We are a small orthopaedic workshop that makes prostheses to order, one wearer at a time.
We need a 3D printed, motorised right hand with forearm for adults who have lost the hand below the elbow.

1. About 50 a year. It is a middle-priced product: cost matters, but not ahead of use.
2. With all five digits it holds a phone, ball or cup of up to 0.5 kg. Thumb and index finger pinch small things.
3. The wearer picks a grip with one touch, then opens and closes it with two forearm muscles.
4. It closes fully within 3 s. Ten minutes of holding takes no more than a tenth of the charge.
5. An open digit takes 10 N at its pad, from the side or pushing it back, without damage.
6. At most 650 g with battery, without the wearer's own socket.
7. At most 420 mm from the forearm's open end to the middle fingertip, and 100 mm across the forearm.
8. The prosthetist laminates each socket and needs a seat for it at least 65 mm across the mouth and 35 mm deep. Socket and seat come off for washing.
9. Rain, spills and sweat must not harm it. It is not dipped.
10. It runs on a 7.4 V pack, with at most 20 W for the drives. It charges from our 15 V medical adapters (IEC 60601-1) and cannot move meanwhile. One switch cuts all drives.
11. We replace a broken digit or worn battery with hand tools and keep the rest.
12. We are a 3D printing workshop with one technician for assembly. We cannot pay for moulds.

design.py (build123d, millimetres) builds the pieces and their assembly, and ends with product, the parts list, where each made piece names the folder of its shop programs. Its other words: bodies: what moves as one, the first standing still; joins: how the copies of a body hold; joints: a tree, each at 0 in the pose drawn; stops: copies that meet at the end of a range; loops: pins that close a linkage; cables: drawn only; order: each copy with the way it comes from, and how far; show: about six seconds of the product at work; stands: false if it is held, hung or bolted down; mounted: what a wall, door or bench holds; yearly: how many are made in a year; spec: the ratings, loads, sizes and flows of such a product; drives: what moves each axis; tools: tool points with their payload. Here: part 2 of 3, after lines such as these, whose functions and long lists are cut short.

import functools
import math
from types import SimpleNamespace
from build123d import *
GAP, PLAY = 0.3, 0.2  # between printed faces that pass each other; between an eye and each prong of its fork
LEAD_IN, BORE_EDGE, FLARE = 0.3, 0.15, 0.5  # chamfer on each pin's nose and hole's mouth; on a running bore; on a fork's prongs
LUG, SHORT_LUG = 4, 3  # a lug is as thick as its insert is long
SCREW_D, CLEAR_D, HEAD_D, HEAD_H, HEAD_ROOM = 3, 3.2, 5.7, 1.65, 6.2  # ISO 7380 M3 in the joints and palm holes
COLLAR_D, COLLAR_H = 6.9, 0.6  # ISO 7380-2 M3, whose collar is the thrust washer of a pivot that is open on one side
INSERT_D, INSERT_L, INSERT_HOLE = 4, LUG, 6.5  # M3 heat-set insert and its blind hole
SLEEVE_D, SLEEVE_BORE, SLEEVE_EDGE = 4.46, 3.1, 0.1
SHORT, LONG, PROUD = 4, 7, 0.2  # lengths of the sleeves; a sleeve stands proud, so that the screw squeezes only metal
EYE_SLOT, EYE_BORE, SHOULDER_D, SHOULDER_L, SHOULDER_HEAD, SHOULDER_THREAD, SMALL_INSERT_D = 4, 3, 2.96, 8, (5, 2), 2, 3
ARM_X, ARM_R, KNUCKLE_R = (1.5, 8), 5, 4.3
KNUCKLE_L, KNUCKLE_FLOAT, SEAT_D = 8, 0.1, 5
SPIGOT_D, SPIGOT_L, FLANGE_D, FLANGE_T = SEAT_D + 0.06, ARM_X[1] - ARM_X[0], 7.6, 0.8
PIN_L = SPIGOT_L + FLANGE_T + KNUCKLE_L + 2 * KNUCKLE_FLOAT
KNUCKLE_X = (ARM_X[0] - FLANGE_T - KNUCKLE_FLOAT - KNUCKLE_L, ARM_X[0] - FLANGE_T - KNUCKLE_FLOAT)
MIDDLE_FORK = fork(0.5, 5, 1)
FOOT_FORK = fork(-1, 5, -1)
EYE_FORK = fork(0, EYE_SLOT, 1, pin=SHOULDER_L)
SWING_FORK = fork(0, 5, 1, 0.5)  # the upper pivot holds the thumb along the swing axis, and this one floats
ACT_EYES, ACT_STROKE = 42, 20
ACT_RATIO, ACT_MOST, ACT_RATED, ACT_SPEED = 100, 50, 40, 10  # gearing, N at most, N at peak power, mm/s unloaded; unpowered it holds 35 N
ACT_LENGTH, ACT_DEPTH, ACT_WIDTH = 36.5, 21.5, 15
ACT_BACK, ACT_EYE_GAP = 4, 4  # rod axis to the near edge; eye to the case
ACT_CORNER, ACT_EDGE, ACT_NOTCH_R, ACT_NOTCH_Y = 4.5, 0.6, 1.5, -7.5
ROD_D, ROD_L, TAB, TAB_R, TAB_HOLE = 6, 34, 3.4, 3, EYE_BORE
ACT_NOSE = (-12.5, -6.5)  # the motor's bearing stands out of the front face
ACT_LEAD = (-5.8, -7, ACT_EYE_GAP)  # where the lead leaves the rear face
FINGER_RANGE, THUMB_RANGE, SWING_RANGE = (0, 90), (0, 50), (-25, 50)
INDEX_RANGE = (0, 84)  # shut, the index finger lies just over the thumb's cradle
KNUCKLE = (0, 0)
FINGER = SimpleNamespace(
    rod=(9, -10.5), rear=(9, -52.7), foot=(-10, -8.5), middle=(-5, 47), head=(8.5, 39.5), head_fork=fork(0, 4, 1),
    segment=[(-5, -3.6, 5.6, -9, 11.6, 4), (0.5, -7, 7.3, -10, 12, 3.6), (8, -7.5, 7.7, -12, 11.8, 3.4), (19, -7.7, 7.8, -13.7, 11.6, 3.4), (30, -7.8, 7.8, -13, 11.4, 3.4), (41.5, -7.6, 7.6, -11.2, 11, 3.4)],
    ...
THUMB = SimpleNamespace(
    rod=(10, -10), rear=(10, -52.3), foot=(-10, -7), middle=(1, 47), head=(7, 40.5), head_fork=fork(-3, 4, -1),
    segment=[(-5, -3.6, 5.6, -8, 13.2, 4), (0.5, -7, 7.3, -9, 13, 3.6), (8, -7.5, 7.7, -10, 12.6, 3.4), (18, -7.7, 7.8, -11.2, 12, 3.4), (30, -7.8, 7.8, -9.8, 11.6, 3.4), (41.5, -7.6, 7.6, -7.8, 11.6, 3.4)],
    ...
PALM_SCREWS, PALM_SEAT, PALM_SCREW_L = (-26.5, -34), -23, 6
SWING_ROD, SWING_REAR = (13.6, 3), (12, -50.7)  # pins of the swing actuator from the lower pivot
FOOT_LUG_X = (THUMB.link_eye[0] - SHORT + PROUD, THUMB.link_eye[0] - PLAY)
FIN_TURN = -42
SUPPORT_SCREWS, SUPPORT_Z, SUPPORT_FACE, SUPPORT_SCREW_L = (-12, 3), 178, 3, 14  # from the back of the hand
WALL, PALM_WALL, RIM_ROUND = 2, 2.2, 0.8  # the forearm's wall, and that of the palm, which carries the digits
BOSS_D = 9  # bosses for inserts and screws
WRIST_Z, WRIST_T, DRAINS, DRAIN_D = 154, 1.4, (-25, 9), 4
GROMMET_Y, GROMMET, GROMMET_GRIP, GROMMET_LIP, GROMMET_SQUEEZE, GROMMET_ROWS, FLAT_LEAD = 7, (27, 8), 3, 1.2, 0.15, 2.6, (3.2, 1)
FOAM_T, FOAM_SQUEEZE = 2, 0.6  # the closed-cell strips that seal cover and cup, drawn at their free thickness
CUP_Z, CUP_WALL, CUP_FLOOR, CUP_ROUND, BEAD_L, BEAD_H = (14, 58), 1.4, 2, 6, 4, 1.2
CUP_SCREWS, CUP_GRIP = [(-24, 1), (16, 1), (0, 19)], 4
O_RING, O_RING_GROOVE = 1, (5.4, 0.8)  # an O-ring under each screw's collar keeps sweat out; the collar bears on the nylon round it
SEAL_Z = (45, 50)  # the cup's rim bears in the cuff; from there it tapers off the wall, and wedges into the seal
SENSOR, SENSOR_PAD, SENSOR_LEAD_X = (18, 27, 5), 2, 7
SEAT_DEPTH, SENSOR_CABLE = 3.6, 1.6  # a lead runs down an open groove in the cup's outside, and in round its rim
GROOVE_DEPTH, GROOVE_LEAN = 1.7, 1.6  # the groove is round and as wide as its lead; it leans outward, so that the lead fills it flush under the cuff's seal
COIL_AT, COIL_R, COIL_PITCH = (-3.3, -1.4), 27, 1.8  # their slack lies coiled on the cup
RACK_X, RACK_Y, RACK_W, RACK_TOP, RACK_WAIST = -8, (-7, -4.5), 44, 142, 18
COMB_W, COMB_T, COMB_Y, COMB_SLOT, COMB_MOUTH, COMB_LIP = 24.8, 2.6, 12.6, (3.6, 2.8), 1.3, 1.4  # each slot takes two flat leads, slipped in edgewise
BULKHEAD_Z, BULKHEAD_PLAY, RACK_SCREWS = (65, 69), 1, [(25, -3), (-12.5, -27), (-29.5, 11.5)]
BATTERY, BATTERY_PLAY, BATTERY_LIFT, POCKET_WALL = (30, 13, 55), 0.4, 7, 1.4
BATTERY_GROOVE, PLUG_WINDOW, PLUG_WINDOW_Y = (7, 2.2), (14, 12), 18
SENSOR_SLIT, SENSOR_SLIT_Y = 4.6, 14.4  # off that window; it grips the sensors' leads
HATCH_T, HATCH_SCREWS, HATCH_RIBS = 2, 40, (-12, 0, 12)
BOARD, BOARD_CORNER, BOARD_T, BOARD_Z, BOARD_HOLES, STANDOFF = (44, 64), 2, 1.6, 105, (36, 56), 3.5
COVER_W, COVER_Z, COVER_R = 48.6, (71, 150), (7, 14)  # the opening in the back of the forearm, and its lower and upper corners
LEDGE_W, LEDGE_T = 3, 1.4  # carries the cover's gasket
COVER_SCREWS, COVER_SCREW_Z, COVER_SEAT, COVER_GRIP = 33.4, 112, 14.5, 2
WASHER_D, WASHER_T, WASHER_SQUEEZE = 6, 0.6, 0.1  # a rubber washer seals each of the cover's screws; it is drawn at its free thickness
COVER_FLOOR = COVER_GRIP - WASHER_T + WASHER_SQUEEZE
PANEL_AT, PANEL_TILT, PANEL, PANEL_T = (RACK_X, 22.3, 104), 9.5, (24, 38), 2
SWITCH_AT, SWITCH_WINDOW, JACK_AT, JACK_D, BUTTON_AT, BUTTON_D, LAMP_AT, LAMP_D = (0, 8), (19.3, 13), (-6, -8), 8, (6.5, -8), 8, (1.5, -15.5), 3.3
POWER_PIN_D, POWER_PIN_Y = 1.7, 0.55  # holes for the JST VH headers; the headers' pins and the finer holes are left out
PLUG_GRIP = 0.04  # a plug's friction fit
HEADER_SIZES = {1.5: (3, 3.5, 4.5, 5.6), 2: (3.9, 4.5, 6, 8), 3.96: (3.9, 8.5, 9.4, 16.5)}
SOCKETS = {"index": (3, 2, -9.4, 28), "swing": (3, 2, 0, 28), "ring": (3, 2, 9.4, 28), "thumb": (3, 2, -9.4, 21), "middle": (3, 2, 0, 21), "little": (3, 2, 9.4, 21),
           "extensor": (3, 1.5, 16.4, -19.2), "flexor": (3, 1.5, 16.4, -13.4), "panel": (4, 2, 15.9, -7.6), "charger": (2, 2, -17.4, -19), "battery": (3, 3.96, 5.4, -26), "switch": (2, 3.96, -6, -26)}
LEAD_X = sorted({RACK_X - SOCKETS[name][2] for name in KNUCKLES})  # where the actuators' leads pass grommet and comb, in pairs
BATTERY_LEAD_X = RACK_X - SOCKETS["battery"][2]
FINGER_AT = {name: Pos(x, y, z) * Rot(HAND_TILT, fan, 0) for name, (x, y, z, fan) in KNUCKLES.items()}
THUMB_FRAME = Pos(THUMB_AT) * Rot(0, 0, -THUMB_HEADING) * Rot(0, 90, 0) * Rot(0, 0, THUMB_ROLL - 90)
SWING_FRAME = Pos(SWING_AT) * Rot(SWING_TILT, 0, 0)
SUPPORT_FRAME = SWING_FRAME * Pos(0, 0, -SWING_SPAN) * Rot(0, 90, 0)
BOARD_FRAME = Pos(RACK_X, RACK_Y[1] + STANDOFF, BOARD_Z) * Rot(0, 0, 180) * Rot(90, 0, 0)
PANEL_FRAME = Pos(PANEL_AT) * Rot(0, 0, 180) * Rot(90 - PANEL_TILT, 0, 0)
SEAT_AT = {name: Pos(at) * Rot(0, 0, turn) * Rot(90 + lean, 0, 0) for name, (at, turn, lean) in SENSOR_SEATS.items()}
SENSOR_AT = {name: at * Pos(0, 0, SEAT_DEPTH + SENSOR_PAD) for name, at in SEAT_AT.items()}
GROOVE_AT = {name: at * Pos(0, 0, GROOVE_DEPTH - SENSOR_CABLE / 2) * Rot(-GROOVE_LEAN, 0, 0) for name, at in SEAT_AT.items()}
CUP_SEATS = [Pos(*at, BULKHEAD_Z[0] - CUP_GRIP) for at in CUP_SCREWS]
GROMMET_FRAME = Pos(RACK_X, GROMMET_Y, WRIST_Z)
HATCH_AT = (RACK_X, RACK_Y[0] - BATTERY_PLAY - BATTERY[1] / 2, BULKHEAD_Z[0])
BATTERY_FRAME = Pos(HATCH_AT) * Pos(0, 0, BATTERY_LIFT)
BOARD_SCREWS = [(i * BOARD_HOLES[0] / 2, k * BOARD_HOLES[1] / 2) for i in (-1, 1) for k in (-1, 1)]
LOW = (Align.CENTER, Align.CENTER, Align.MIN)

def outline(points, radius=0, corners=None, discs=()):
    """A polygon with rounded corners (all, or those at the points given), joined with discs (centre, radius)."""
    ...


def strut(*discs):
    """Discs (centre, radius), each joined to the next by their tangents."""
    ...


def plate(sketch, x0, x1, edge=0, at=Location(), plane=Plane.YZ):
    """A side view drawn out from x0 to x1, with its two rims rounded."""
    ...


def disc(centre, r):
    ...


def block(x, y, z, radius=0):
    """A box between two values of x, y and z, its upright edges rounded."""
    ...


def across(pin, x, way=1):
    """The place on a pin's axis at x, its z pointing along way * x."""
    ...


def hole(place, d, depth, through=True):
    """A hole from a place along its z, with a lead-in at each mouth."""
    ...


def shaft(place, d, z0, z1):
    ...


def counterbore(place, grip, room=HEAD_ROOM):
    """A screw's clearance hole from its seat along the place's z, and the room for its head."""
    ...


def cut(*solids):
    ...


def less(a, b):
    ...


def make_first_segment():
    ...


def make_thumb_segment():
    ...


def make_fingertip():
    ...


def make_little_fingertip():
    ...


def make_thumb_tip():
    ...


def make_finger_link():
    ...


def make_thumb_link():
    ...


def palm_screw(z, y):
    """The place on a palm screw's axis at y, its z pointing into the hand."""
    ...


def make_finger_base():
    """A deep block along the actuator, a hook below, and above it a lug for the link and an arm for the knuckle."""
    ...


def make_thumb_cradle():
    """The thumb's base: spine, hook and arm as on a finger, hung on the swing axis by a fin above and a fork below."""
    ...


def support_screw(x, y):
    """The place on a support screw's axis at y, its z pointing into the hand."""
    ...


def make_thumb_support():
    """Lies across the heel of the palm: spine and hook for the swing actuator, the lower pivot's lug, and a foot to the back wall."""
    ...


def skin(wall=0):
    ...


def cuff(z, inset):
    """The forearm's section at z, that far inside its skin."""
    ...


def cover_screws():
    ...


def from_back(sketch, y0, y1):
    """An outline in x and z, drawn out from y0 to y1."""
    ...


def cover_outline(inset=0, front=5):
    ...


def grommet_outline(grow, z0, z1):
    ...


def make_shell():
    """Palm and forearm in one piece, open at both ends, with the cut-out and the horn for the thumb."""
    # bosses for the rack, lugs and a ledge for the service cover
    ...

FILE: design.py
def make_service_cover():
    """Lies flush in the back of the forearm, over the plugs and the fuse; switch, jack, grip button and lamp stand in its well."""
    (w, h), top = (v / 2 for v in PANEL), COVER_Z[1]
    with BuildPart() as room:
        add(skin(WALL))
        add(block((RACK_X - COVER_W, RACK_X + COVER_W), (0, 50), (COVER_Z[0] - 5, top + 5)), mode=Mode.INTERSECT)
        cut(block((-w - PANEL_T, w + PANEL_T), (-h - PANEL_T, h + PANEL_T), (-PANEL_T, 12), 3 + PANEL_T).moved(PANEL_FRAME))
        cut(*[from_back(disc(at, BOSS_D / 2), COVER_SEAT, 40) for at in cover_screws()])
    with BuildPart() as part:
        add(skin())
        add(cover_outline(GAP), mode=Mode.INTERSECT)
        cut(room.part)
        cut(block((-w, w), (-h, h), (0, 12), 3).moved(PANEL_FRAME))
        cut(block(*[(-v / 2, v / 2) for v in SWITCH_WINDOW], (-8, 1)).moved(PANEL_FRAME * Pos(*SWITCH_AT)))
        cut(*[shaft(PANEL_FRAME * Pos(*at), d, -8, 1) for at, d in ((JACK_AT, JACK_D + GAP), (BUTTON_AT, BUTTON_D + GAP), (LAMP_AT, LAMP_D))])
        cut(*[counterbore(Pos(x, COVER_SEAT + COVER_FLOOR, z) * Rot(90, 0, 0), COVER_FLOOR) for x, z in cover_screws()])
    return part.part


def make_cover_gasket():
    """A foam strip, stuck round the ledge under the cover."""
    with BuildPart() as part:
        add(cover_outline(GAP))
        cut(cover_outline(LEDGE_W - 0.2))
        add(skin(WALL - FOAM_SQUEEZE), mode=Mode.INTERSECT)
        cut(skin(WALL + FOAM_T - FOAM_SQUEEZE))
    return part.part


def make_cuff_seal():
    """A foam strip, stuck round the inside of the cuff: it keeps out what runs down the arm."""
    with BuildPart() as part:
        loft([cuff(z, WALL) for z in SEAL_Z])
        loft([cuff(z, WALL + FOAM_T) for z in SEAL_Z], mode=Mode.SUBTRACT)
    return part.part


def make_wrist_grommet():
    """Slit to each of its six ways, so that the leads are laid in after their plugs have passed the wall."""
    with BuildPart() as part:
        add([grommet_outline(GROMMET_LIP, -GROMMET_LIP, 0), grommet_outline(GROMMET_SQUEEZE, 0, GROMMET_GRIP), grommet_outline(GROMMET_LIP / 2, GROMMET_GRIP, GROMMET_GRIP + GROMMET_LIP)])
        with BuildSketch():
            with Locations(*[(x - RACK_X, side * GROMMET_ROWS / 2) for x in LEAD_X for side in (-1, 1)]):
                SlotOverall(*FLAT_LEAD)
        extrude(amount=10, both=True, mode=Mode.SUBTRACT)
    return part.part


# ---------------------------------------------------------------- rack and board
def hatch_screws():
    return [(RACK_X + side * HATCH_SCREWS / 2, HATCH_AT[1]) for side in (-1, 1)]


def make_rack():
    """A bulkhead that carries the socket cup below it, and the battery's pocket and the board's posts above."""
    (z0, z1), (y0, y1), (bx, by, _) = BULKHEAD_Z, RACK_Y, HATCH_AT
    w, t, top = BATTERY[0] / 2 + BATTERY_PLAY, BATTERY[1] / 2 + BATTERY_PLAY, z0 + BATTERY_LIFT + BATTERY[2] + BATTERY_PLAY
    with BuildPart() as part:
        extrude(cuff(z1, WALL + BULKHEAD_PLAY), amount=z0 - z1)
        add(block((RACK_X - RACK_W / 2, RACK_X + RACK_W / 2), RACK_Y, (z1 - 1, RACK_TOP), 1))
        add(block((bx - w - POCKET_WALL, bx + w + POCKET_WALL), (by - t - POCKET_WALL, y1 - 1), (z1 - 1, top + POCKET_WALL), 3))
        add([shaft(Pos(*at, z0), BOSS_D, 0, INSERT_HOLE + 1.5) for at in hatch_screws()])
        add([shaft(BOARD_FRAME * Pos(*at), BOSS_D - 1.2, -STANDOFF - 1, 0) for at in BOARD_SCREWS])
        cut(block((bx - w, bx + w), (by - t, by + t), (z0 - 1, top), 1.5))
        cut(block((bx - w + 5, bx + w - 5), (by - t - 3, y1 + 1), (z1 + 10, top - 8)), block((bx - w - 3, bx + w + 3), (by - t + 3, by + t - 3), (z1 + 14, top - 8)))  # windows
        cut(block((RACK_X - COMB_W / 2 + 3, RACK_X + COMB_W / 2 - 3), (y0 - 1, y1 + 1), (top + POCKET_WALL + 2, RACK_TOP - COMB_T - 2)))
        cut(*[from_back(strut(((x, BOARD_Z - RACK_WAIST), 4), ((x, BOARD_Z + RACK_WAIST), 4)), y0 - 1, y1 + 1) for x in (RACK_X - RACK_W / 2, RACK_X + RACK_W / 2)])
        # the way of the battery's lead and plug, and the slit for the sensors' leads
        x, (wide, deep), (a, b) = BATTERY_LEAD_X, BATTERY_GROOVE, (v / 2 for v in PLUG_WINDOW)
        cut(block((x - wide / 2, x + wide / 2), (by, PLUG_WINDOW_Y), (z0 - 1, z0 + deep)), block((x - a, x + a), (PLUG_WINDOW_Y - b, PLUG_WINDOW_Y + b), (z0 - 1, z1 + 1), 1.5))
        cut(block((x - a - SENSOR_SLIT, x), (SENSOR_SLIT_Y - SENSOR_CABLE / 2, SENSOR_SLIT_Y + SENSOR_CABLE / 2), (z0 - 1, z1 + 1), 0.6))
        cut(*[hole(Pos(*at, z0), INSERT_D, INSERT_HOLE, False) for at in hatch_screws()])
        cut(*[hole(BOARD_FRAME * Pos(*at) * Rot(180, 0, 0), INSERT_D, INSERT_L + 0.9, False) for at in BOARD_SCREWS])
        cut(*[hole(Pos(*at, z0), CLEAR_D + 0.2, z1 - z0) for at in RACK_SCREWS])
        # a comb holds the actuators' leads above their plugs
        (sw, sd), back = (v / 2 for v in COMB_SLOT), COMB_Y + COMB_SLOT[1] / 2 + COMB_LIP
        add(block((RACK_X - COMB_W / 2, RACK_X + COMB_W / 2), (y1 - 1, back), (RACK_TOP - COMB_T, RACK_TOP), 1))
        for x in LEAD_X:
            cut(block((x - sw, x + sw), (COMB_Y - sd, COMB_Y + sd), (RACK_TOP - 5, RACK_TOP), 0.5), block((x - COMB_MOUTH / 2, x + COMB_MOUTH / 2), (COMB_Y, back), (RACK_TOP - 5, RACK_TOP)))
        cut(*[hole(Pos(*at, z0), INSERT_D, z1 - z0) for at in CUP_SCREWS])
    return part.part


def make_socket_cup():
    """The closed end of the wearer's socket: its rim bears in the cuff, and with the cuff's seal it keeps sweat and rain from the electrics."""
    (z0, z1), r, flat = CUP_Z, SENSOR_CABLE / 2, SENSOR[0] / 2 + 1
    inset = lambda z: WALL + GAP + (FOAM_T - FOAM_SQUEEZE - GAP) * (z - z0) / (sum(SEAL_Z) / 2 - z0)
    sections = lambda low, high, wall: [cuff(z, inset(z) + wall) for z in (low + (high - low) * k / 3 for k in range(4))]
    with BuildPart() as hollow:
        loft(sections(z0 + BEAD_L, z1 - CUP_FLOOR, CUP_WALL))
        fillet(hollow.edges().sort_by(Axis.Z)[-1], CUP_ROUND - CUP_WALL)
        loft([cuff(z0, inset(z0) + CUP_WALL - 0.4), cuff(z0 + BEAD_L, inset(z0 + BEAD_L) + CUP_WALL + BEAD_H)])
        cut(*[block((-flat, flat), (z0 - z1, z1 - z0), (-2, SEAT_DEPTH)).moved(at) for at in SEAT_AT.values()])
    with BuildPart() as part:
        loft(sections(z0, z1, 0))
        fillet(part.edges().sort_by(Axis.Z)[-1], CUP_ROUND)
        add([shaft(Pos(*at), BOSS_D + 1.4, z1 - 1, BULKHEAD_Z[0]) for at in CUP_SCREWS])
        cut(hollow.part)
        cut(*[plate(strut(((0, 0), r), ((0, -3), r)), z0 - z1, z1 - z0, at=at, plane=Plane.XZ) for at in GROOVE_AT.values()])
        cut(*[counterbore(at, CUP_GRIP, COLLAR_D + 0.5) for at in CUP_SEATS])
        cut(*[shaft(at, O_RING_GROOVE[0], -1, O_RING_GROOVE[1]) for at in CUP_SEATS])
    return part.part


def make_battery_hatch():
    """Its ribs carry the battery, and its tongue closes the lead's groove. Its origin is the middle of the face that bears on the bulkhead."""
    w, t, x, tongue = BATTERY[0] / 2 + 2, BATTERY[1] / 2 + 2, BATTERY_LEAD_X - RACK_X, BATTERY_GROOVE[0] / 2 + 0.5
    with BuildPart() as part:
        add(block((-w, w), (-t, t), (-HATCH_T, 0), 2))
        add(plate(strut(((-HATCH_SCREWS / 2, 0), 4), ((HATCH_SCREWS / 2, 0), 4)), -HATCH_T, 0, plane=Plane.XY))
        add(block((x - tongue, x + tongue), (0, PLUG_WINDOW_Y - PLUG_WINDOW[1] / 2 - HATCH_AT[1]), (-HATCH_T, 0), 2))
        add([block((rib - 0.8, rib + 0.8), (2.5 - t, t - 2.5), (-1, BATTERY_LIFT), 0.6) for rib in HATCH_RIBS])
        cut(*[hole(Pos(side * HATCH_SCREWS / 2, 0, -HATCH_T), CLEAR_D + 0.2, HATCH_T) for side in (-1, 1)])
    return part.part


def make_controller_board():
    with BuildPart() as part:
        with BuildSketch():
            RectangleRounded(*BOARD, BOARD_CORNER)
            with Locations(*BOARD_SCREWS):
                Circle(CLEAR_D / 2, mode=Mode.SUBTRACT)
            with Locations(*[(x + (k - (ways - 1) / 2) * pitch, y + POWER_PIN_Y) for ways, pitch, x, y in (SOCKETS["battery"], SOCKETS["switch"]) for k in range(ways)]):
                Circle(POWER_PIN_D / 2, mode=Mode.SUBTRACT)
        extrude(amount=BOARD_T)
    return part.part


# ---------------------------------------------------------------- turned and bought pieces
def sleeve(length):
    """The screw clamps it against the insert, and the eye runs on it."""
    with BuildPart() as part:
        Cylinder(SLEEVE_D / 2, length, align=LOW)
        chamfer(part.edges().sort_by(Axis.Z)[0], LEAD_IN)
        chamfer(part.edges().sort_by(Axis.Z)[-1], SLEEVE_EDGE)
        Hole(SLEEVE_BORE / 2)
    return part.part


def make_short_sleeve():
    return sleeve(SHORT)


def make_long_sleeve():
    return sleeve(LONG)


def make_knuckle_pin():
    """Spigot, flange and journal, from z = 0 up; tapped M3 right through."""
    spigot, flange, journal, top = SPIGOT_D / 2, FLANGE_D / 2, SLEEVE_D / 2, SPIGOT_L + FLANGE_T
    with BuildPart() as part:
        with BuildSketch(Plane.XZ):
            Polygon((0, 0), (spigot - LEAD_IN, 0), (spigot, LEAD_IN), (spigot, SPIGOT_L), (flange, SPIGOT_L), (flange, top), (journal, top), (journal, PIN_L - LEAD_IN), (journal - LEAD_IN, PIN_L), (0, PIN_L), align=None)
        revolve(axis=Axis.Z)
        Hole(SCREW_D / 2)
    return part.part


def make_actuator_case():
    front, z0, z1 = ACT_BACK - ACT_DEPTH, ACT_EYE_GAP, ACT_EYES - ACT_EYE_GAP
    half = ACT_WIDTH / 2
    with BuildPart() as part:
        add(block((-half, half), (front, ACT_BACK), (z0, z1)))
        fillet(part.edges().filter_by(Axis.Z).group_by(Axis.Y)[-1], ACT_CORNER)
        fillet(part.edges().filter_by(Axis.Z).group_by(Axis.Y)[0], ACT_EDGE)
        add(block((3 - half, half - 3), ACT_NOSE, (z1 - 1, z0 + ACT_LENGTH), 1))
        add(plate(outline([(-TAB_R, 0), (TAB_R, 0), (TAB_R, z0 + 1), (-TAB_R, z0 + 1)], discs=[((0, 0), TAB_R)]), -TAB / 2, TAB / 2))
        cut(plate(disc((0, 0), TAB_HOLE / 2), -half, half), shaft(Location(), ROD_D + 0.1, ACT_EYES - ROD_L - 0.5, ACT_EYES))
        notch = strut(((ACT_NOTCH_Y, z1 - 1.5), ACT_NOTCH_R), ((ACT_NOTCH_Y, z1 + 3), ACT_NOTCH_R))
        cut(plate(notch, half - 1, half), plate(notch, -half, 1 - half))
    return part.part


def make_actuator_rod():
    """Its origin is its eye."""
    with BuildPart() as part:
        add(shaft(Location(), ROD_D, -ROD_L, -ACT_EYE_GAP))
        add(plate(outline([(-2.4, -ACT_EYE_GAP), (2.4, -ACT_EYE_GAP), (TAB_R, 0), (-TAB_R, 0)], discs=[((0, 0), TAB_R)]), -TAB / 2, TAB / 2))
        cut(plate(disc((0, 0), TAB_HOLE / 2), -TAB, TAB))
    return part.part


def make_screw(length, collar=False):
    """ISO 7380 M3 button head, with its 2 mm socket."""
    rim = [(COLLAR_D / 2, 0), (COLLAR_D / 2, COLLAR_H), (HEAD_D / 2 - 0.25, COLLAR_H)] if collar else [(HEAD_D / 2, 0), (HEAD_D / 2, 0.25)]
    with BuildPart() as part:
        with BuildSketch(Plane.XZ):
            with BuildLine():
                Polyline((1.2, HEAD_H), (0, HEAD_H), (0, -length), (SCREW_D / 2 - 0.35, -length), (SCREW_D / 2, 0.35 - length), (SCREW_D / 2, 0), *rim)
                RadiusArc(rim[-1], (1.2, HEAD_H), -3)
            make_face()
        revolve(axis=Axis.Z)
        with BuildSketch(Plane.XY.offset(HEAD_H)):
            RegularPolygon(1, 6, major_radius=False)
        extrude(amount=-1.1, mode=Mode.SUBTRACT)
    return part.part


def make_shoulder_screw():
    """Head with its 2 mm socket, ground shank and threaded end."""
    (head, high), shank, end, length = SHOULDER_HEAD, SHOULDER_D / 2, SHOULDER_THREAD / 2, SHOULDER_L + SHORT_LUG
    with BuildPart() as part:
        with BuildSketch(Plane.XZ):
            Polygon((0, -length), (end - 0.25, -length), (end, 0.25 - length), (end, -SHOULDER_L), (shank - SLEEVE_EDGE, -SHOULDER_L), (shank, SLEEVE_EDGE - SHOULDER_L), (shank, 0),
                    (head / 2, 0), (head / 2, high - LEAD_IN), (head / 2 - LEAD_IN, high), (0, high), align=None)
        revolve(axis=Axis.Z)
        with BuildSketch(Plane.XY.offset(high)):
            RegularPolygon(1, 6, major_radius=False)
        extrude(amount=-1.3, mode=Mode.SUBTRACT)
    return part.part


def make_insert(length=INSERT_L, d=INSERT_D, thread=SCREW_D):
    with BuildPart() as part:
        Cylinder(d / 2, length, align=(Align.CENTER, Align.CENTER, Align.MAX))
        Hole(thread / 2)
    return part.part


def make_sealing_washer():
    with BuildPart() as part:
        Cylinder(WASHER_D / 2, WASHER_T, align=LOW)
        Hole(SCREW_D / 2)
    return part.part


def make_o_ring():
    with BuildPart() as part:
        Torus((SCREW_D + O_RING) / 2, O_RING / 2)
    return part.part


def make_battery():
    with BuildPart() as part:
        Box(*BATTERY, align=LOW)
        fillet(part.edges().filter_by(Axis.Z), 2)
    return part.part


def make_muscle_sensor():
    """A potted module with three dry contacts."""
    with BuildPart() as part:
        Box(*SENSOR, align=LOW)
        fillet(part.edges().filter_by(Axis.Z), 2)
        with BuildSketch(Plane.XY.offset(SENSOR[2])):
            with GridLocations(0, 8, 1, 3):
                SlotOverall(12, 4)
        extrude(amount=0.8)
    return part.part

def make_sensor_pad():
    with BuildPart() as part:
        Box(*SENSOR[:2], SENSOR_PAD, align=LOW)
        fillet(part.edges().filter_by(Axis.Z), 2)
    return part.part


def barbs(window, width, turn):
    """Two catches that spring out behind the panel."""
    barb = [(window / 2 - 1, -PANEL_T), (window / 2 + 0.5, -PANEL_T), (window / 2 - 1, -PANEL_T - 5)]
    return [plate(outline(barb), -width / 2, width / 2, at=Rot(0, 0, turn + side)) for side in (0, 180)]


def make_switch():
    with BuildPart() as part:
        add([block((-10.5, 10.5), (-7.5, 7.5), (0, 2)), block((-9.5, 9.5), (-6.35, 6.35), (-11, 0))])
        add(plate(outline([(-8.3, 1), (8.3, 1), (8.3, 5.1), (0, 3.1), (-8.3, 3.1)]), -5, 5, plane=Plane.XZ))
        add([block((x - 0.4, x + 0.4), (-2.4, 2.4), (-17.1, -11)) for x in (-3.5, 3.5)])
        add(barbs(SWITCH_WINDOW[0], 6, 90))
    return part.part


def make_charging_jack():
    with BuildPart() as part:
        add([shaft(Location(), 10, 0, 2), shaft(Location(), JACK_D, -8, 0), shaft(Location(), 6.5, -13, -8)])
        cut(shaft(Location(), 5.7, -7, 2))
        add(shaft(Location(), 2, -7, 0))
    return part.part


def make_grip_button():
    with BuildPart() as part:
        add([shaft(Location(), 6, 1.5, 3), shaft(Location(), 10, 0, 1.5), shaft(Location(), BUTTON_D, -9, 0)])
        add([block((x - 0.6, x + 0.6), (-0.25, 0.25), (-12, -9)) for x in (-1.5, 1.5)])
        add(barbs(BUTTON_D + GAP, 2, 0))
    return part.part


def make_jack_nut():
    with BuildPart() as part:
        with BuildSketch():
            RegularPolygon(6.5, 6, major_radius=False)
            Circle(JACK_D / 2, mode=Mode.SUBTRACT)
        extrude(amount=4)
    return part.part


def make_lamp():
    with BuildPart() as part:
        add([shaft(Location(), 3.8, 0, 1), shaft(Location(), 3, 1, 5.2), block((-1.5, 1.5), (-0.25, 0.25), (-4, 0))])
        fillet(part.edges().sort_by(Axis.Z)[-1], 1.4)
    return part.part


def socket_sizes(ways, pitch):
    """Length, width and height of a JST ZH, PH or VH header, and the height with its plug."""
    ends, *sizes = HEADER_SIZES[pitch]
    return (ways - 1) * pitch + ends, *sizes


def make_socket(ways, pitch):
    length, width, height, _ = socket_sizes(ways, pitch)
    with BuildPart() as part:
        Box(length, width, height, align=LOW)
        cut(block((0.5 - length / 2, length / 2 - 0.5), (0.5 - width / 2, width / 2 - 0.5), (1.5, height)), block((-1, 1), (0, width), (1.5, height)))
    return part.part


def make_plug(ways, pitch):
    """Its rib runs in the socket's slot, so it goes in one way only."""
    length, width, _, mated = socket_sizes(ways, pitch)
    with BuildPart() as part:
        inside = 0.5 - PLUG_GRIP / 2
        add([block((inside - length / 2, length / 2 - inside), (0.5 - width / 2, width / 2 - 0.5), (1.5, mated)), block((-0.9, 0.9), (0, width / 2), (2, mated))])
        add(block((-length / 2, length / 2), (-width / 2, width / 2), (mated - 1, mated)))
    return part.part


def aimed(rear, rod):
    """Places of an actuator's case and rod between two pins."""
    turn = Rot(-math.degrees(math.atan2(*less(rod, rear))), 0, 0)
    return Pos(0, *rear) * turn, Pos(0, *rod) * turn


# ---------------------------------------------------------------- where the copies stand
DIGITS = {name: SimpleNamespace(at=frame, d=FINGER, base=f"Finger base-{k}", segment=f"First segment-{k}", link=f"Finger link-{k}", tip=f"Fingertip-{k - 1}" if k > 1 else "Little fingertip-1", body="shell")
          for k, (name, frame) in enumerate(FINGER_AT.items(), 1)}
DIGITS["thumb"] = SimpleNamespace(at=THUMB_FRAME, d=THUMB, base="Thumb cradle-1", segment="Thumb segment-1", link="Thumb link-1", tip="Thumb tip-1", body="thumb cradle")
ACTUATORS = {name: (g.at, g.d.rear, g.d.rod) for name, g in DIGITS.items()} | {"swing": (SUPPORT_FRAME, SWING_REAR, SWING_ROD)}
CASE = {name: f"Actuator case-{k}" for k, name in enumerate(ACTUATORS, 1)}
ROD = {name: f"Actuator rod-{k}" for k, name in enumerate(ACTUATORS, 1)}
PIN = {name: f"Knuckle pin-{k}" for k, name in enumerate(DIGITS, 1)}
SCREWS = {}


def point(place, *at):
    return [round(v, 3) for v in (place * Pos(*at or (0, 0, 0))).position]


def way(place, *towards):
    return [round(v, 5) for v in (place * Pos(*towards)).position - place.position]


def screw(name, place, length, host, body, sleeve=0, grip=None, blind=False, kind="Screw", insert="Insert", piece=None):
    """Lists a screw, the insert in its host, and the sleeve that it clamps on that insert. The place is under the head, z outward."""
    grip, piece, others = sleeve or (length - INSERT_L if grip is None else grip), piece or f"{kind} M3x{length}", SCREWS.values()
    SCREWS[name] = SimpleNamespace(
        place=place, length=length, host=host, body=body, sleeve=sleeve, seat=place * Pos(0, 0, -grip), out=way(place, 0, 0, 1), insert_from=way(place, 0, 0, 1 if blind else -1), piece=piece, nut=insert,
        copy=f"{piece}-{1 + sum(s.piece == piece for s in others)}", insert=insert and f"{insert}-{1 + sum(s.nut == insert for s in others)}",
        bush=sleeve and f"{'Long' if sleeve == LONG else 'Short'} sleeve-{1 + sum(s.sleeve == sleeve for s in others)}")


def eye_pin(name, at, pin, host, body):
    """The pin of an actuator's eye: its shank passes prong and eye and seats on the insert, so it does not squeeze the fork."""
    screw(name, at * across(pin, EYE_FORK.head), SHOULDER_L + SHORT_LUG, host, body, grip=SHOULDER_L, insert="Small insert", piece="Shoulder screw")


def fork_pin(name, at, pin, f, host, body):
    screw(name, at * across(pin, f.head, f.side), LONG + SHORT_LUG, host, body, LONG, insert="Short insert")


def open_pin(name, place, host, body):
    screw(name, place, SHORT + LUG, host, body, SHORT, blind=True, kind="Collar screw")


# Screws that bear on a sleeve or a pin's end are tightened to 0.3 N m, those that bear on nylon to 0.2 N m, and the shoulder screws to 0.1 N m.
for name, g in DIGITS.items():
    at, d = g.at, g.d
    screw(f"{name} arm", at * across(KNUCKLE, ARM_X[1]), 6, PIN[name], g.body, kind="Collar screw", insert=None)
    screw(f"{name} knuckle", at * across(KNUCKLE, KNUCKLE_X[0] - KNUCKLE_FLOAT, -1), 6, PIN[name], g.body, kind="Collar screw", insert=None)
    fork_pin(f"{name} middle", at, d.middle, MIDDLE_FORK, g.tip, f"{name} tip")
    fork_pin(f"{name} head", at, d.head, d.head_fork, g.link, f"{name} link")
    if d is FINGER:
        fork_pin(f"{name} foot", at, d.foot, FOOT_FORK, g.base, g.body)
        for k, z in enumerate(PALM_SCREWS):
            screw(f"{name} palm {k}", at * palm_screw(z, PALM_SEAT) * Rot(180, 0, 0), PALM_SCREW_L, g.base, "shell", blind=True)
    else:
        open_pin(f"{name} foot", at * across(d.foot, d.link_eye[0] - SHORT, -1), g.link, f"{name} link")
    eye_pin(f"{name} rod", at, d.rod, g.segment, f"{name} segment")
    eye_pin(f"{name} rear", at, d.rear, g.base, g.body)
open_pin("swing upper", SWING_FRAME * Pos(0, 0, PROUD), "Shell-1", "shell")
fork_pin("swing lower", SUPPORT_FRAME, KNUCKLE, SWING_FORK, "Thumb cradle-1", "thumb cradle")
eye_pin("swing rod", SUPPORT_FRAME, SWING_ROD, "Thumb cradle-1", "thumb cradle")
eye_pin("swing rear", SUPPORT_FRAME, SWING_REAR, "Thumb support-1", "shell")
for k, x in enumerate(SUPPORT_SCREWS):
    screw(f"support {k}", support_screw(x, SUPPORT_FACE + SUPPORT_SCREW_L - INSERT_L) * Rot(180, 0, 0), SUPPORT_SCREW_L, "Thumb support-1", "shell", blind=True)
for k, at in enumerate(RACK_SCREWS):
    screw(f"rack {k}", Pos(*at, BULKHEAD_Z[0]) * Rot(180, 0, 0), 8, "Shell-1", "shell", blind=True)
for k, at in enumerate(CUP_SEATS):
    screw(f"cup {k}", at * Rot(180, 0, 0), CUP_GRIP + INSERT_L, "Rack-1", "shell", kind="Collar screw")
for k, at in enumerate(hatch_screws()):
    screw(f"hatch {k}", Pos(*at, BULKHEAD_Z[0] - HATCH_T) * Rot(180, 0, 0), 6, "Rack-1", "shell", blind=True)
for k, at in enumerate(BOARD_SCREWS):
    screw(f"board {k}", BOARD_FRAME * Pos(*at, BOARD_T), 6, "Rack-1", "shell", grip=BOARD_T, blind=True)
for k, (x, z) in enumerate(cover_screws()):
    screw(f"cover {k}", Pos(x, COVER_SEAT + COVER_GRIP, z) * Rot(-90, 0, 0), COVER_GRIP + INSERT_L, "Shell-1", "shell", blind=True)

SOCKET_KINDS = {(3, 2): "Signal", (3, 1.5): "Sensor", (2, 2): "Small", (4, 2): "Panel", (2, 3.96): "Power", (3, 3.96): "Battery"}
SOCKET_AT = {name: BOARD_FRAME * Pos(x, y, BOARD_T) for name, (_, _, x, y) in SOCKETS.items()}
SOCKET_NAMES = {kind: [name for name, s in SOCKETS.items() if s[:2] == size] for size, kind in SOCKET_KINDS.items()}
SOCKET = {name: f"{kind} socket-{k}" for kind, names in SOCKET_NAMES.items() for k, name in enumerate(names, 1)}
PLUG = {name: copy.replace("socket", "plug") for name, copy in SOCKET.items()}
SWITCH_FRAME, JACK_FRAME, BUTTON_FRAME = (PANEL_FRAME * Pos(*at) for at in (SWITCH_AT, JACK_AT, BUTTON_AT))
LAMP_FRAME = PANEL_FRAME * Pos(*LAMP_AT, -PANEL_T - 1)

if __name__ == "__main__":
    fingers = list(FINGER_AT.values())
    base, segment, fingertip, finger_link = make_finger_base(), make_first_segment(), make_fingertip(), make_finger_link()
    case, rod, insert, short_sleeve, long_sleeve = make_actuator_case(), make_actuator_rod(), make_insert(), make_short_sleeve(), make_long_sleeve()
    short_insert, small_insert, knuckle_pin = make_insert(SHORT_LUG), make_insert(SHORT_LUG, SMALL_INSERT_D, SHOULDER_THREAD), make_knuckle_pin()
    sensor, sensor_pad, washer, o_ring = make_muscle_sensor(), make_sensor_pad(), make_sealing_washer(), make_o_ring()
    screws = {s.piece: make_shoulder_screw() if s.piece == "Shoulder screw" else make_screw(s.length, s.piece.startswith("Collar")) for s in {s.piece: s for s in SCREWS.values()}.values()}
    heads = {piece: [s.place for s in SCREWS.values() if s.piece == piece] for piece in screws}
    actuators = [[at * place for place in aimed(rear, eye)] for at, rear, eye in ACTUATORS.values()]
    sockets = {kind: make_socket(*size) for size, kind in SOCKET_KINDS.items()}
    plugs = {kind: make_plug(*size) for size, kind in SOCKET_KINDS.items()}
    assembly = Compound(children=[
        Location() * make_shell(),  # Shell-1
        *[at * base for at in fingers],  # Finger base
        *[at * segment for at in fingers],  # First segment
        *[at * finger_link for at in fingers],  # Finger link
        fingers[0] * Pos(0, *FINGER.middle) * make_little_fingertip(),  # Little fingertip-1
        *[at * Pos(0, *FINGER.middle) * fingertip for at in fingers[1:]],  # Fingertip
        THUMB_FRAME * make_thumb_cradle(),  # Thumb cradle-1
        THUMB_FRAME * make_thumb_segment(),  # Thumb segment-1
        THUMB_FRAME * make_thumb_link(),  # Thumb link-1
        THUMB_FRAME * Pos(0, *THUMB.middle) * make_thumb_tip(),  # Thumb tip-1
        SUPPORT_FRAME * make_thumb_support(),  # Thumb support-1
        *[at * case for at, _ in actuators],  # Actuator case
        *[at * rod for _, at in actuators],  # Actuator rod
        *[g.at * across(KNUCKLE, ARM_X[0] + SPIGOT_L, -1) * knuckle_pin for g in DIGITS.values()],  # Knuckle pin
        *[s.seat * short_sleeve for s in SCREWS.values() if s.sleeve == SHORT],  # Short sleeve
        *[s.seat * long_sleeve for s in SCREWS.values() if s.sleeve == LONG],  # Long sleeve
        *[s.seat * insert for s in SCREWS.values() if s.nut == "Insert"],  # Insert
        *[s.seat * short_insert for s in SCREWS.values() if s.nut == "Short insert"],  # Short insert
        *[s.seat * small_insert for s in SCREWS.values() if s.nut == "Small insert"],  # Small insert
        *[at * screws["Screw M3x6"] for at in heads["Screw M3x6"]],  # Screw M3x6
        *[at * screws["Screw M3x8"] for at in heads["Screw M3x8"]],  # Screw M3x8
        *[at * screws["Screw M3x10"] for at in heads["Screw M3x10"]],  # Screw M3x10
        *[at * screws["Screw M3x14"] for at in heads["Screw M3x14"]],  # Screw M3x14
        *[at * screws["Collar screw M3x6"] for at in heads["Collar screw M3x6"]],  # Collar screw M3x6
        *[at * screws["Collar screw M3x8"] for at in heads["Collar screw M3x8"]],  # Collar screw M3x8
        *[at * screws["Shoulder screw"] for at in heads["Shoulder screw"]],  # Shoulder screw
        GROMMET_FRAME * make_wrist_grommet(),  # Wrist grommet-1
        Location() * make_rack(),  # Rack-1
        BATTERY_FRAME * make_battery(),  # Battery-1
        Pos(HATCH_AT) * make_battery_hatch(),  # Battery hatch-1
        BOARD_FRAME * make_controller_board(),  # Controller board-1
        *[SOCKET_AT[name] * sockets["Signal"] for name in SOCKET_NAMES["Signal"]],  # Signal socket
        *[SOCKET_AT[name] * sockets["Sensor"] for name in SOCKET_NAMES["Sensor"]],  # Sensor socket
        *[SOCKET_AT[name] * sockets["Small"] for name in SOCKET_NAMES["Small"]],  # Small socket
        *[SOCKET_AT[name] * sockets["Power"] for name in SOCKET_NAMES["Power"]],  # Power socket
        SOCKET_AT["panel"] * sockets["Panel"],  # Panel socket-1
        SOCKET_AT["battery"] * sockets["Battery"],  # Battery socket-1
        *[SOCKET_AT[name] * plugs["Signal"] for name in SOCKET_NAMES["Signal"]],  # Signal plug
        *[SOCKET_AT[name] * plugs["Sensor"] for name in SOCKET_NAMES["Sensor"]],  # Sensor plug
        *[SOCKET_AT[name] * plugs["Small"] for name in SOCKET_NAMES["Small"]],  # Small plug
        *[SOCKET_AT[name] * plugs["Power"] for name in SOCKET_NAMES["Power"]],  # Power plug
        SOCKET_AT["panel"] * plugs["Panel"],  # Panel plug-1
        SOCKET_AT["battery"] * plugs["Battery"],  # Battery plug-1
        Location() * make_cuff_seal(),  # Cuff seal-1
        Location() * make_socket_cup(),  # Socket cup-1
        *[at * Pos(0, 0, O_RING_GROOVE[1] / 2) * o_ring for at in CUP_SEATS],  # O-ring
        *[at * Pos(0, 0, SEAT_DEPTH) * sensor_pad for at in SEAT_AT.values()],  # Sensor pad
        *[at * sensor for at in SENSOR_AT.values()],  # Muscle sensor
        Location() * make_cover_gasket(),  # Cover gasket-1
        Location() * make_service_cover(),  # Service cover-1
        *[Pos(x, COVER_SEAT + COVER_FLOOR, z) * Rot(-90, 0, 0) * washer for x, z in cover_screws()],  # Sealing washer
        SWITCH_FRAME * make_switch(),  # Main switch-1
        JACK_FRAME * make_charging_jack(),  # Charging jack-1
        JACK_FRAME * Pos(0, 0, -PANEL_T - 4) * make_jack_nut(),  # Jack nut-1
        BUTTON_FRAME * make_grip_button(),  # Grip button-1
        LAMP_FRAME * make_lamp(),  # Lamp-1
    ])

# ---------------------------------------------------------------- what moves, and what drives it
bodies = {"shell": [], "thumb cradle": ["Thumb cradle-1"]}
joints = [{"name": "thumb swing", "type": "hinge", "on": "shell", "moves": "thumb cradle", "at": point(SWING_FRAME, 0, 0, -SHORT / 2), "axis": way(SWING_FRAME, 0, 0, 1), "range": list(SWING_RANGE)}]
loops, drives = [], []


def hinge(name, on, moves, at, pin, x=0, **more):
    joints.append({"name": name, "type": "hinge", "on": on, "moves": moves, "at": point(at, x, *pin), "axis": way(at, 1, 0, 0), **more})


def leverage(rear, eye, turn):
    """How far the actuator's line passes from the joint, with the lever turned."""
    y, z, _ = Vector(*eye).rotate(Axis.Z, turn)
    return abs(y * rear[1] - z * rear[0]) / math.dist((y, z), rear)


def actuate(name, joint, on, moves, turns):
    """The actuator rocks on its rear eye, and its rod closes a loop with the lever of the joint. Torque and speed are the least over the range."""
    at, rear, eye = ACTUATORS[name]
    out, lever, least = math.dist(rear, eye) - ACT_EYES, math.hypot(*eye), min(leverage(rear, eye, turn) for turn in turns)
    bodies.update({f"{name} actuator": [CASE[name]], f"{name} rod": [ROD[name]]})
    hinge(f"{name} rock", on, f"{name} actuator", at, rear)
    joints.append({"name": f"{name} stroke", "type": "slide", "on": f"{name} actuator", "moves": f"{name} rod", "at": point(at, 0, *eye), "axis": way(at * aimed(rear, eye)[0], 0, 0, 1), "range": [round(-out, 1), round(ACT_STROKE - out, 1)]})
    loops.append({"between": [f"{name} rod", moves], "at": point(at, 0, *eye), "axis": way(at, 1, 0, 0)})
    drives.append({"joint": joint, "by": [CASE[name], ROD[name]], "rated": round(ACT_RATED * least / 1000, 2), "peak": round(ACT_MOST * least / 1000, 2), "speed": round(math.degrees(ACT_SPEED / lever))})


actuate("swing", "thumb swing", "shell", "thumb cradle", [-v for v in SWING_RANGE])
for name, g in DIGITS.items():
    turns = {"index": INDEX_RANGE, "thumb": THUMB_RANGE}.get(name, FINGER_RANGE)
    bodies.update({f"{name} segment": [g.segment], f"{name} tip": [g.tip], f"{name} link": [g.link]})
    hinge(f"{name} knuckle", g.body, f"{name} segment", g.at, KNUCKLE, sum(KNUCKLE_X) / 2, range=list(turns))
    bodies[g.body].append(PIN[name])
    hinge(f"{name} middle joint", f"{name} segment", f"{name} tip", g.at, g.d.middle, MIDDLE_FORK.middle)
    hinge(f"{name} link foot", g.body, f"{name} link", g.at, g.d.foot, FOOT_FORK.middle if g.d is FINGER else sum(FOOT_LUG_X) / 2)
    loops.append({"between": [f"{name} link", f"{name} tip"], "at": point(g.at, g.d.head_fork.middle, *g.d.head), "axis": way(g.at, 1, 0, 0)})
    actuate(name, f"{name} knuckle", g.body, f"{name} segment", turns)
for s in SCREWS.values():
    bodies[s.body] += [copy for copy in (s.copy, s.insert, s.bush) if copy]


# ---------------------------------------------------------------- order of assembly
def put(copies, towards=None, travel=12, **more):
    return {"put": [copies] if isinstance(copies, str) else copies, **({"from": towards, "travel": travel} if towards else {}), **more}


def fitted(copy):
    """A piece on the bench, with its inserts set."""
    return {"group": copy + " fitted", "steps": [put(copy), *[put(s.insert, s.insert_from, 6) for s in SCREWS.values() if s.host == copy]]}


def drive_in(*names):
    """A pivot's sleeve goes in first, once the eye is in its place: its chamfered nose lines up the holes."""
    return [put(copy, s.out, s.length + 3) for s in map(SCREWS.get, names) for copy in (s.bush, s.copy) if copy]


def digit_steps(name, g):
    ready, left = lambda copy: f"@{copy} fitted", way(g.at, -1, 0, 0)
    tilted = lambda pin, angle: {"at": point(g.at, 0, *pin), "axis": way(g.at, 1, 0, 0), "angle": angle}
    if g.d is THUMB:  # its actuator comes in from the side, above the cradle's lower fork, and its link is swung down behind the lug
        actuator = {"turn": tilted((-3, -10), 6), "path": [way(g.at, 0, 3, 1), way(g.at, 25, 0, 0)]}
        rocker, onward = {"turn": tilted(g.d.head, -9), "path": [way(g.at, -25, 0, 0)]}, way(g.at, 0, 1, 1)
    else:
        actuator = {"towards": way(g.at, 0, 1, 0), "travel": 30}
        rocker, onward = {"path": [way(g.at, 0, 0, 8), way(g.at, -25, 0, 0)]}, way(g.at, 0, 0, 1)
    return [*map(fitted, (g.segment, g.link, g.tip, g.base)),
            {"group": name, "steps": [
                put(ready(g.base)), put(PIN[name], left, 20), *drive_in(f"{name} arm"), put([CASE[name], ROD[name]], **actuator), *drive_in(f"{name} rear"),
                # the segment is slid on its pin half bent, and turned down over the rod's eye
                put(ready(g.segment), left, 30, turn=tilted(KNUCKLE, 40)), *drive_in(f"{name} knuckle", f"{name} rod"),
                put(ready(g.link), **rocker), *drive_in(f"{name} foot"),
                put(ready(g.tip), onward, 20), *drive_in(f"{name} middle", f"{name} head")]}]


BACK, DOWN, PANEL_OUT = [0, 1, 0], [0, 0, -1], way(PANEL_FRAME, 0, 0, 1)
PANEL_IN = [-v for v in PANEL_OUT]
order = [
    *[step for name, g in DIGITS.items() for step in digit_steps(name, g)],
    fitted("Thumb support-1"),
    {"group": "swing drive", "steps": [put("@Thumb support-1 fitted"), put([CASE["swing"], ROD["swing"]], way(SUPPORT_FRAME, 0, 1, 0), 30), *drive_in("swing rear")]},
    {"group": "board", "steps": [put("Controller board-1"), put(list(SOCKET.values()), BACK)]},
    fitted("Rack-1"),
    {"group": "electrics", "steps": [put("@Rack-1 fitted"), put("@board", BACK), *drive_in(*[f"board {k}" for k in range(len(BOARD_SCREWS))])]},
    {"group": "cover", "steps": [put("Service cover-1"), put("Charging jack-1", PANEL_OUT, 16), put("Jack nut-1", PANEL_IN), put("Lamp-1", PANEL_IN),
                                 put("Grip button-1", PANEL_OUT, 16), put("Main switch-1", PANEL_OUT, 20)]},
    *[{"group": name, "steps": [put(f"Muscle sensor-{k}"), put(f"Sensor pad-{k}", way(at, 0, 0, -1))]} for k, (name, at) in enumerate(SENSOR_AT.items(), 1)],
    *fitted("Shell-1")["steps"],
    put("@swing drive", path=[[16, 0, 0], [64, -6, 0]]), *drive_in("support 0", "support 1"),
    *[step for name, at in FINGER_AT.items() for step in (put("@" + name, way(at, 0, 0, 1), 70), *drive_in(f"{name} palm 0", f"{name} palm 1"))],
    put("@thumb", way(SWING_FRAME * Rot(0, 0, FIN_TURN), 1, 0, 0), 60), *drive_in("swing upper", "swing lower", "swing rod"),
    put("Wrist grommet-1", path=[[0, 0, -22], [0, 30, 0]]),  # laid round the leads outside the cover's opening
    put("@electrics", DOWN, 145), *drive_in(*[f"rack {k}" for k in range(len(RACK_SCREWS))]),
    put("Cuff seal-1", DOWN, 55),
    # the battery goes in with the rack in its place, and is changed the same way
    put("Battery-1", DOWN, 130), put("Battery hatch-1", DOWN, 75), *drive_in("hatch 0", "hatch 1"),
    # the sensors' plugs are passed up through the bulkhead's window; the sensors hang on their leads until the cup is in
    put([PLUG[name] for name in SENSOR_AT], BACK, 35),
    put("Socket cup-1", DOWN, 70), put([f"O-ring-{k + 1}" for k in range(len(CUP_SEATS))], DOWN), *drive_in(*[f"cup {k}" for k in range(len(CUP_SCREWS))]),
    *[put("@" + name, path=[way(at, 0, 0, 8), [0, 0, -55]]) for name, at in SENSOR_AT.items()],
    put([plug for name, plug in PLUG.items() if name not in SENSOR_AT], BACK, 35),  # each hangs on its lead, and goes in through the cover's opening
    put("Cover gasket-1", BACK, 35), put("@cover", BACK, 35), put(["Sealing washer-1", "Sealing washer-2"], BACK), *drive_in("cover 0", "cover 1"),
]

# ---------------------------------------------------------------- cables
# Battery rail: 7.4 V (6.6 to 8.4), 3 A at most, from the pack through the 5 A fuse and the main switch, which is the stop: it cuts all drives.
# Actuator rail: 6 V, 5 A, from the step-down converter; the six actuators take 3.3 A when all stall.
# Logic rail: 3.3 V, 80 mA, from the linear regulator, for the microcontroller, the two muscle sensors and the lamp; two diodes feed it from battery or adapter.
# Charging input: 15 V, 0.35 A from a medical adapter (IEC 60601-1), through a 1.5 A fuse to the LT3652 charger, which bears 32 V and gives 8.4 V at 0.45 A.
# The charger has a blocking diode of its own, and nothing else hangs behind it; without an adapter it is shut down, and a diode holds its input at the pack's voltage.
# The charger watches the pack's thermistor on the battery plug's third wire. The jack is dead without an adapter; with one, a transistor holds the actuator rail off.
# Each actuator holds its own motor driver and potentiometer; a flat three-wire lead with a keyed PH plug brings it 6 V, ground and one pulse output of the microcontroller.
# Its 6 V comes through a load switch of its own, and its ground returns through a 0.15 ohm shunt that the microcontroller reads: at the current set for a grip
# a finger is switched off, and its screw holds 35 N. The thumb, which stands against them all, stays on with its pulse eased back to 0.2 A, and so holds 50 N.
# The program is not part of this design.
# Each muscle sensor's screened three-core lead goes by a keyed ZH plug to an analogue input of its own; the grip button, which steps through the grips and opens the hand, to an input; the lamp to an output.
POWER_WIRE, THIN_WIRE, CORE_PITCH = 1.7, 1, 1.1  # AWG 20 and AWG 26
CORES = ((-1, "white rubber"), (0, "red rubber"), (1, "black rubber"))  # signal, plus and ground of a flat lead
UP, FRONT = [0, 0, 1], [0, -1, 0]


def leaves(body, place, at, towards):
    return [body, point(place, *at), way(place, *towards)]


def lead(d, finish, start, passes, plug, pin=0):
    """A lead from its start, through points in the shell, into one way of its plug."""
    end = leaves("shell", SOCKET_AT[plug], (pin * SOCKETS[plug][1], 0, socket_sizes(*SOCKETS[plug][:2])[3]), (0, 0, -1))
    return {"d": d, "finish": finish, "through": [start, *[["shell", list(at), list(towards)] for at, towards in passes], end]}


def to_socket(name):
    """Down through grommet and comb, the lower row's lead behind the upper row's, and round to its plug."""
    _, _, x, z = SOCKETS[name]
    side = 1 if z < SOCKETS["index"][3] else -1
    wall, comb = GROMMET_Y + side * GROMMET_ROWS / 2, COMB_Y + side * 0.6
    return [((RACK_X - x, y, high), DOWN) for y, high in ((wall, WRIST_Z + GROMMET_GRIP + GROMMET_LIP), (wall, WRIST_Z - GROMMET_LIP), (comb, RACK_TOP), (comb, BOARD_Z + z + 4.2))]


def coiled(start, end, z):
    """A spiral on the cup, from one bearing in degrees to another."""
    sense = 1 if end > start else -1
    for turn in range(start, end + sense, 45 * sense):
        r, c, s = COIL_R + COIL_PITCH * abs(turn - start) / 360, math.cos(math.radians(turn)), math.sin(math.radians(turn))
        yield (round(COIL_AT[0] + r * c, 2), round(COIL_AT[1] + r * s, 2), z), (round(-sense * s, 3), round(sense * c, 3), 0)


def sensor_lead(name, coil, rise):
    """From the sensor round the cup's rim, up its groove, through the coil and the bulkhead's slit."""
    at, groove, end, deep = SEAT_AT[name], GROOVE_AT[name], -SENSOR[1] / 2, GROOVE_DEPTH - SENSOR_CABLE / 2
    middle = SEAT_DEPTH + SENSOR_PAD + SENSOR[2] / 2
    on_cup = [(at, (SENSOR_LEAD_X, -22, middle), (0, -1, 0)), (at, (SENSOR_LEAD_X / 2, -26.9, (middle + deep) / 2), (-SENSOR_LEAD_X, 0, deep - middle)), (groove, (0, -22, 0), (0, 1, 0)), (groove, (0, 21, 0), (0, 1, 0))]
    return lead(SENSOR_CABLE, "grey rubber", leaves("shell", at, (SENSOR_LEAD_X, end, middle), (0, -1, 0)), [*[(point(place, *p), way(place, *v)) for place, p, v in on_cup], *coiled(*coil), *rise], name)


ACTUATOR_WAYS = {
    "little": [((-28, 3, 195), (0.2, 0.3, -1)), ((-23.5, 8, 176), (0.2, 0.1, -1))],
    "ring": [((-18.5, 5, 197), (-0.1, 0.3, -1)), ((-19, 6.6, 176), DOWN)],
    "middle": [((-3.5, 8.5, 202), (-0.1, 0.3, -1)), ((-4.5, 11.5, 174), DOWN)],
    "index": [((13.5, 5, 198), (-0.2, 0.3, -1)), ((10.5, 6.6, 175), (-0.2, 0, -1))],
    # the thumb's lead lies in a loop in the heel of the palm, which gives it 30 mm for the swing
    "thumb": [((7, -13, 207), (-0.9, 0.4, -0.6)), ((-2, -14, 201), (-1, -0.5, 0)), ((-14, -24, 200), (-1, -0.3, 0)), ((-22, -15, 199.5), (0.2, 1, 0)), ((-10, 1, 199), (0.7, 0.8, -0.4)), ((-4.5, 8, 186), DOWN), ((-4.5, 8, 173), DOWN)],
    "swing": [((-31, -14, 187), (0, 1, -0.3)), ((-28, -3, 175), (0.3, 0.3, -1)), ((-16, 1, 166.5), (1, 0.3, -0.3))],
}
SLIT_X = BATTERY_LEAD_X - PLUG_WINDOW[0] / 2 - SENSOR_SLIT
cables = [
    sensor_lead("extensor", (-250, 110, CUP_Z[1] + 0.9), [((SLIT_X + 2.8, SENSOR_SLIT_Y, BULKHEAD_Z[0]), UP), ((SLIT_X + 2.8, SENSOR_SLIT_Y, 72), UP), ((-23.9, 13.8, 80.6), UP)]),
    sensor_lead("flexor", (615, 165, CUP_Z[1] + 2.6), [((SLIT_X + 0.9, SENSOR_SLIT_Y, BULKHEAD_Z[0]), UP), ((SLIT_X + 0.9, SENSOR_SLIT_Y, 72), UP), ((-24.4, 15.8, 84), UP)]),
]
for pin, finish in CORES:
    beside = lambda points: [((x, y, z - towards[0] * pin * CORE_PITCH) if abs(towards[0]) == 1 else (x - pin * CORE_PITCH, y, z), towards) for (x, y, z), towards in points]
    for name, (at, rear, eye) in ACTUATORS.items():
        start = leaves(f"{name} actuator", at * aimed(rear, eye)[0] * Pos(-pin * CORE_PITCH, 0, 0), ACT_LEAD, (0, 0, -1))
        cables.append(lead(THIN_WIRE, finish, start, beside(ACTUATOR_WAYS[name] + to_socket(name)), name, pin))
for pin, finish in ((-1, "red rubber"), (0, "black rubber"), (1, "yellow rubber")):  # plus, minus and thermistor; the VH plug's contacts crimp AWG 22 to 18
    x, z = BATTERY_LEAD_X - 2.2 * pin, BULKHEAD_Z[0] + BATTERY_GROOVE[1] / 2
    cables.append(lead(POWER_WIRE, finish, leaves("shell", BATTERY_FRAME, (x - RACK_X, 0, 0), DOWN),
                       [((x, RACK_Y[0] - 1, z), BACK), ((x, PLUG_WINDOW_Y - 1.5, z), BACK), ((x - pin, PLUG_WINDOW_Y + 4.6, 72.5), (-0.2 * pin, 0, 1))], "battery", pin))
# The cover's leads lie in loops, so that it can be lifted off before they are unplugged.
for side, finish in ((-1, "red rubber"), (1, "black rubber")):
    cables += [
        lead(POWER_WIRE, "red rubber", leaves("shell", SWITCH_FRAME, (3.5 * side, -2.4, -15), (0, -1, 0)),
             [((-2 * side, 8, 100.5 - side), (1, 0.4, -0.3)), ((11 - side, 16, 92), (0.2, 0.7, -1)), ((5 - side, 23 - 1.1 * side, 79), (-1, 0, -0.2))], "switch", -side / 2),
        lead(THIN_WIRE, finish, leaves("shell", JACK_FRAME, (-3, side, -12), (-1, 0, 0)),
             [((12, 5, 96 + side), (1, -0.5, 0)), ((21 + side, 2, 90), (0, 0.5, -1)), ((15, 12.8 - 0.7 * side, 86 - 0.6 * side), (-1, 0.3, 0))], "charger", -side / 2),
    ]
for k, (place, end, finish) in enumerate(((BUTTON_FRAME, (1.5, 0, -12), "white rubber"), (BUTTON_FRAME, (-1.5, 0, -12), "black rubber"), (LAMP_FRAME, (1, 0, -4), "red rubber"), (LAMP_FRAME, (-1, 0, -4), "black rubber"))):
    r, x = 3.2 + k * CORE_PITCH, RACK_X - SOCKETS["panel"][2] - 2 * (k - 1.5)
    cables.append(lead(THIN_WIRE, finish, leaves("shell", place, end, (0, 0, -1)),
                       [((r - 19.5, 5.4, 100 if k < 2 else 96), UP), ((r - 19.5, 5, 116), UP), ((-19.5, 5, 116 + r), (-1, 0, 0)), ((-19.5 - r, 5, 116), DOWN),
                        ((x, 5, 108), DOWN), ((x, 8.6, 104.4), BACK), ((x, 12.1, 100.9), DOWN)], "panel", k - 1.5))


def grip(little, ring, middle, index, thumb, swing, seconds):
    return {"move": {**{f"{name} knuckle": v for name, v in zip(DIGITS, (little, ring, middle, index, thumb))}, "thumb swing": swing}, "seconds": seconds}


BRONZE, BLACK = "#b48f74 metallic paint", "#17181a plastic"
GRIP = BRONZE + " with a soft polyurethane grip coat"  # clear, on the faces that hold things
ACTUATOR = f"Actuonix PQ12-{ACT_RATIO}-6-R linear actuator, {ACT_STROKE} mm stroke, {ACT_MOST} N, 6 V 0.55 A"
FOAM = {"finish": "black rubber", "material": "foam"}
STAINLESS = {"finish": "stainless steel", "material": "stainless steel 304"}
product = {
    "name": "HoFo prosthetic hand",
    "yearly": 50,
    "pieces": {
        **{name: {"folder": name.lower().replace(" ", "_"), "material": "PA12", "finish": BRONZE} for name in ("Shell", "Service cover")},
        **{name: {"folder": name.lower().replace(" ", "_"), "material": "PA12", "finish": GRIP} for name in ("First segment", "Fingertip", "Little fingertip", "Thumb segment", "Thumb tip")},
        **{name: {"folder": name.lower().replace(" ", "_"), "material": "PA12", "finish": BLACK} for name in ("Finger base", "Finger link", "Thumb cradle", "Thumb link", "Thumb support", "Rack", "Battery hatch", "Socket cup")},

        "Knuckle pin": {"folder": "knuckle_pin", "material": "brass C360", "finish": "brass", "threads": [{"male": False, "d": SCREW_D, "pitch": 0.5, "from": [0, 0, 0], "to": [0, 0, PIN_L]}]},
        "Short sleeve": {"folder": "short_sleeve", "material": "brass C360", "finish": "brass"},
        "Long sleeve": {"folder": "long_sleeve", "material": "brass C360", "finish": "brass"},
        "Controller board": {"folder": "controller_board", "material": "FR4", "finish": "green plastic"},
        "Actuator case": {"bought": ACTUATOR, "finish": "#101112 plastic", "material": "PA6-GF30", "grams": 16},
        "Actuator rod": {"bought": ACTUATOR, "finish": "#2a2c30 plastic", "material": "PA6-GF30", "grams": 3},
        **{f"Screw M3x{length}": {"bought": f"ISO7380 M3x{length}", **STAINLESS} for length in (6, 8, 10, 14)},
        **{f"Collar screw M3x{length}": {"bought": f"button head screw with collar M3 x {length}, to ISO 7380-2", **STAINLESS,
                                         "threads": [{"male": True, "d": SCREW_D, "pitch": 0.5, "from": [0, 0, 0], "to": [0, 0, -length]}]} for length in (6, 8)},
        "Shoulder screw": {"bought": f"socket shoulder screw, shank {EYE_BORE} f9 x {SHOULDER_L}, thread M{SHOULDER_THREAD}", **STAINLESS,
                           "threads": [{"male": True, "d": SHOULDER_THREAD, "pitch": 0.4, "from": [0, 0, -SHOULDER_L], "to": [0, 0, -SHOULDER_L - SHORT_LUG]}]},
        "Insert": {"bought": f"INSERT M3x{INSERT_L}"},
        "Small insert": {"bought": f"INSERT M{SHOULDER_THREAD}x{SHORT_LUG}"},
        "Short insert": {"bought": f"INSERT M3x{SHORT_LUG}"},
        "Battery": {"bought": "lithium-polymer battery 2S 7.4 V 850 mAh 10C with protection circuit, balancer and thermistor", "finish": "blue plastic", "grams": 46},
        "Muscle sensor": {"bought": "potted EMG muscle sensor module 18 x 27, dry contacts, 3.3 V 5 mA, with its screened lead", "finish": "dark grey plastic", "grams": 4.5},
        "Sensor pad": {"bought": f"self-adhesive foam pad {SENSOR_PAD} mm with hook-and-loop back", **FOAM},
        "Wrist grommet": {"bought": "split cable grommet, oval, for six flat leads", "finish": "black rubber", "material": "rubber EPDM"},
        "Cover gasket": {"bought": f"self-adhesive closed-cell EPDM foam strip 2.5 x {FOAM_T}, cut to length", **FOAM},
        "Cuff seal": {"bought": f"self-adhesive closed-cell EPDM foam strip {SEAL_Z[1] - SEAL_Z[0]} x {FOAM_T}, cut to length", **FOAM},
        "Sealing washer": {"bought": f"flat EPDM sealing washer {SCREW_D} x {WASHER_D} x {WASHER_T}", "finish": "black rubber", "material": "rubber EPDM"},
        "O-ring": {"bought": f"O-ring {SCREW_D} x {O_RING}, EPDM 70", "finish": "black rubber", "material": "rubber EPDM"},
        "Main switch": {"bought": "sealed rocker switch, snap-in 19.3 x 13, IP65, 6 A", "finish": "black plastic", "material": "PA6", "grams": 4},
        "Grip button": {"bought": "sealed push button, snap-in 8 mm, IP65, 12 V 0.1 A", "finish": "black plastic", "material": "PA6", "grams": 1.5},
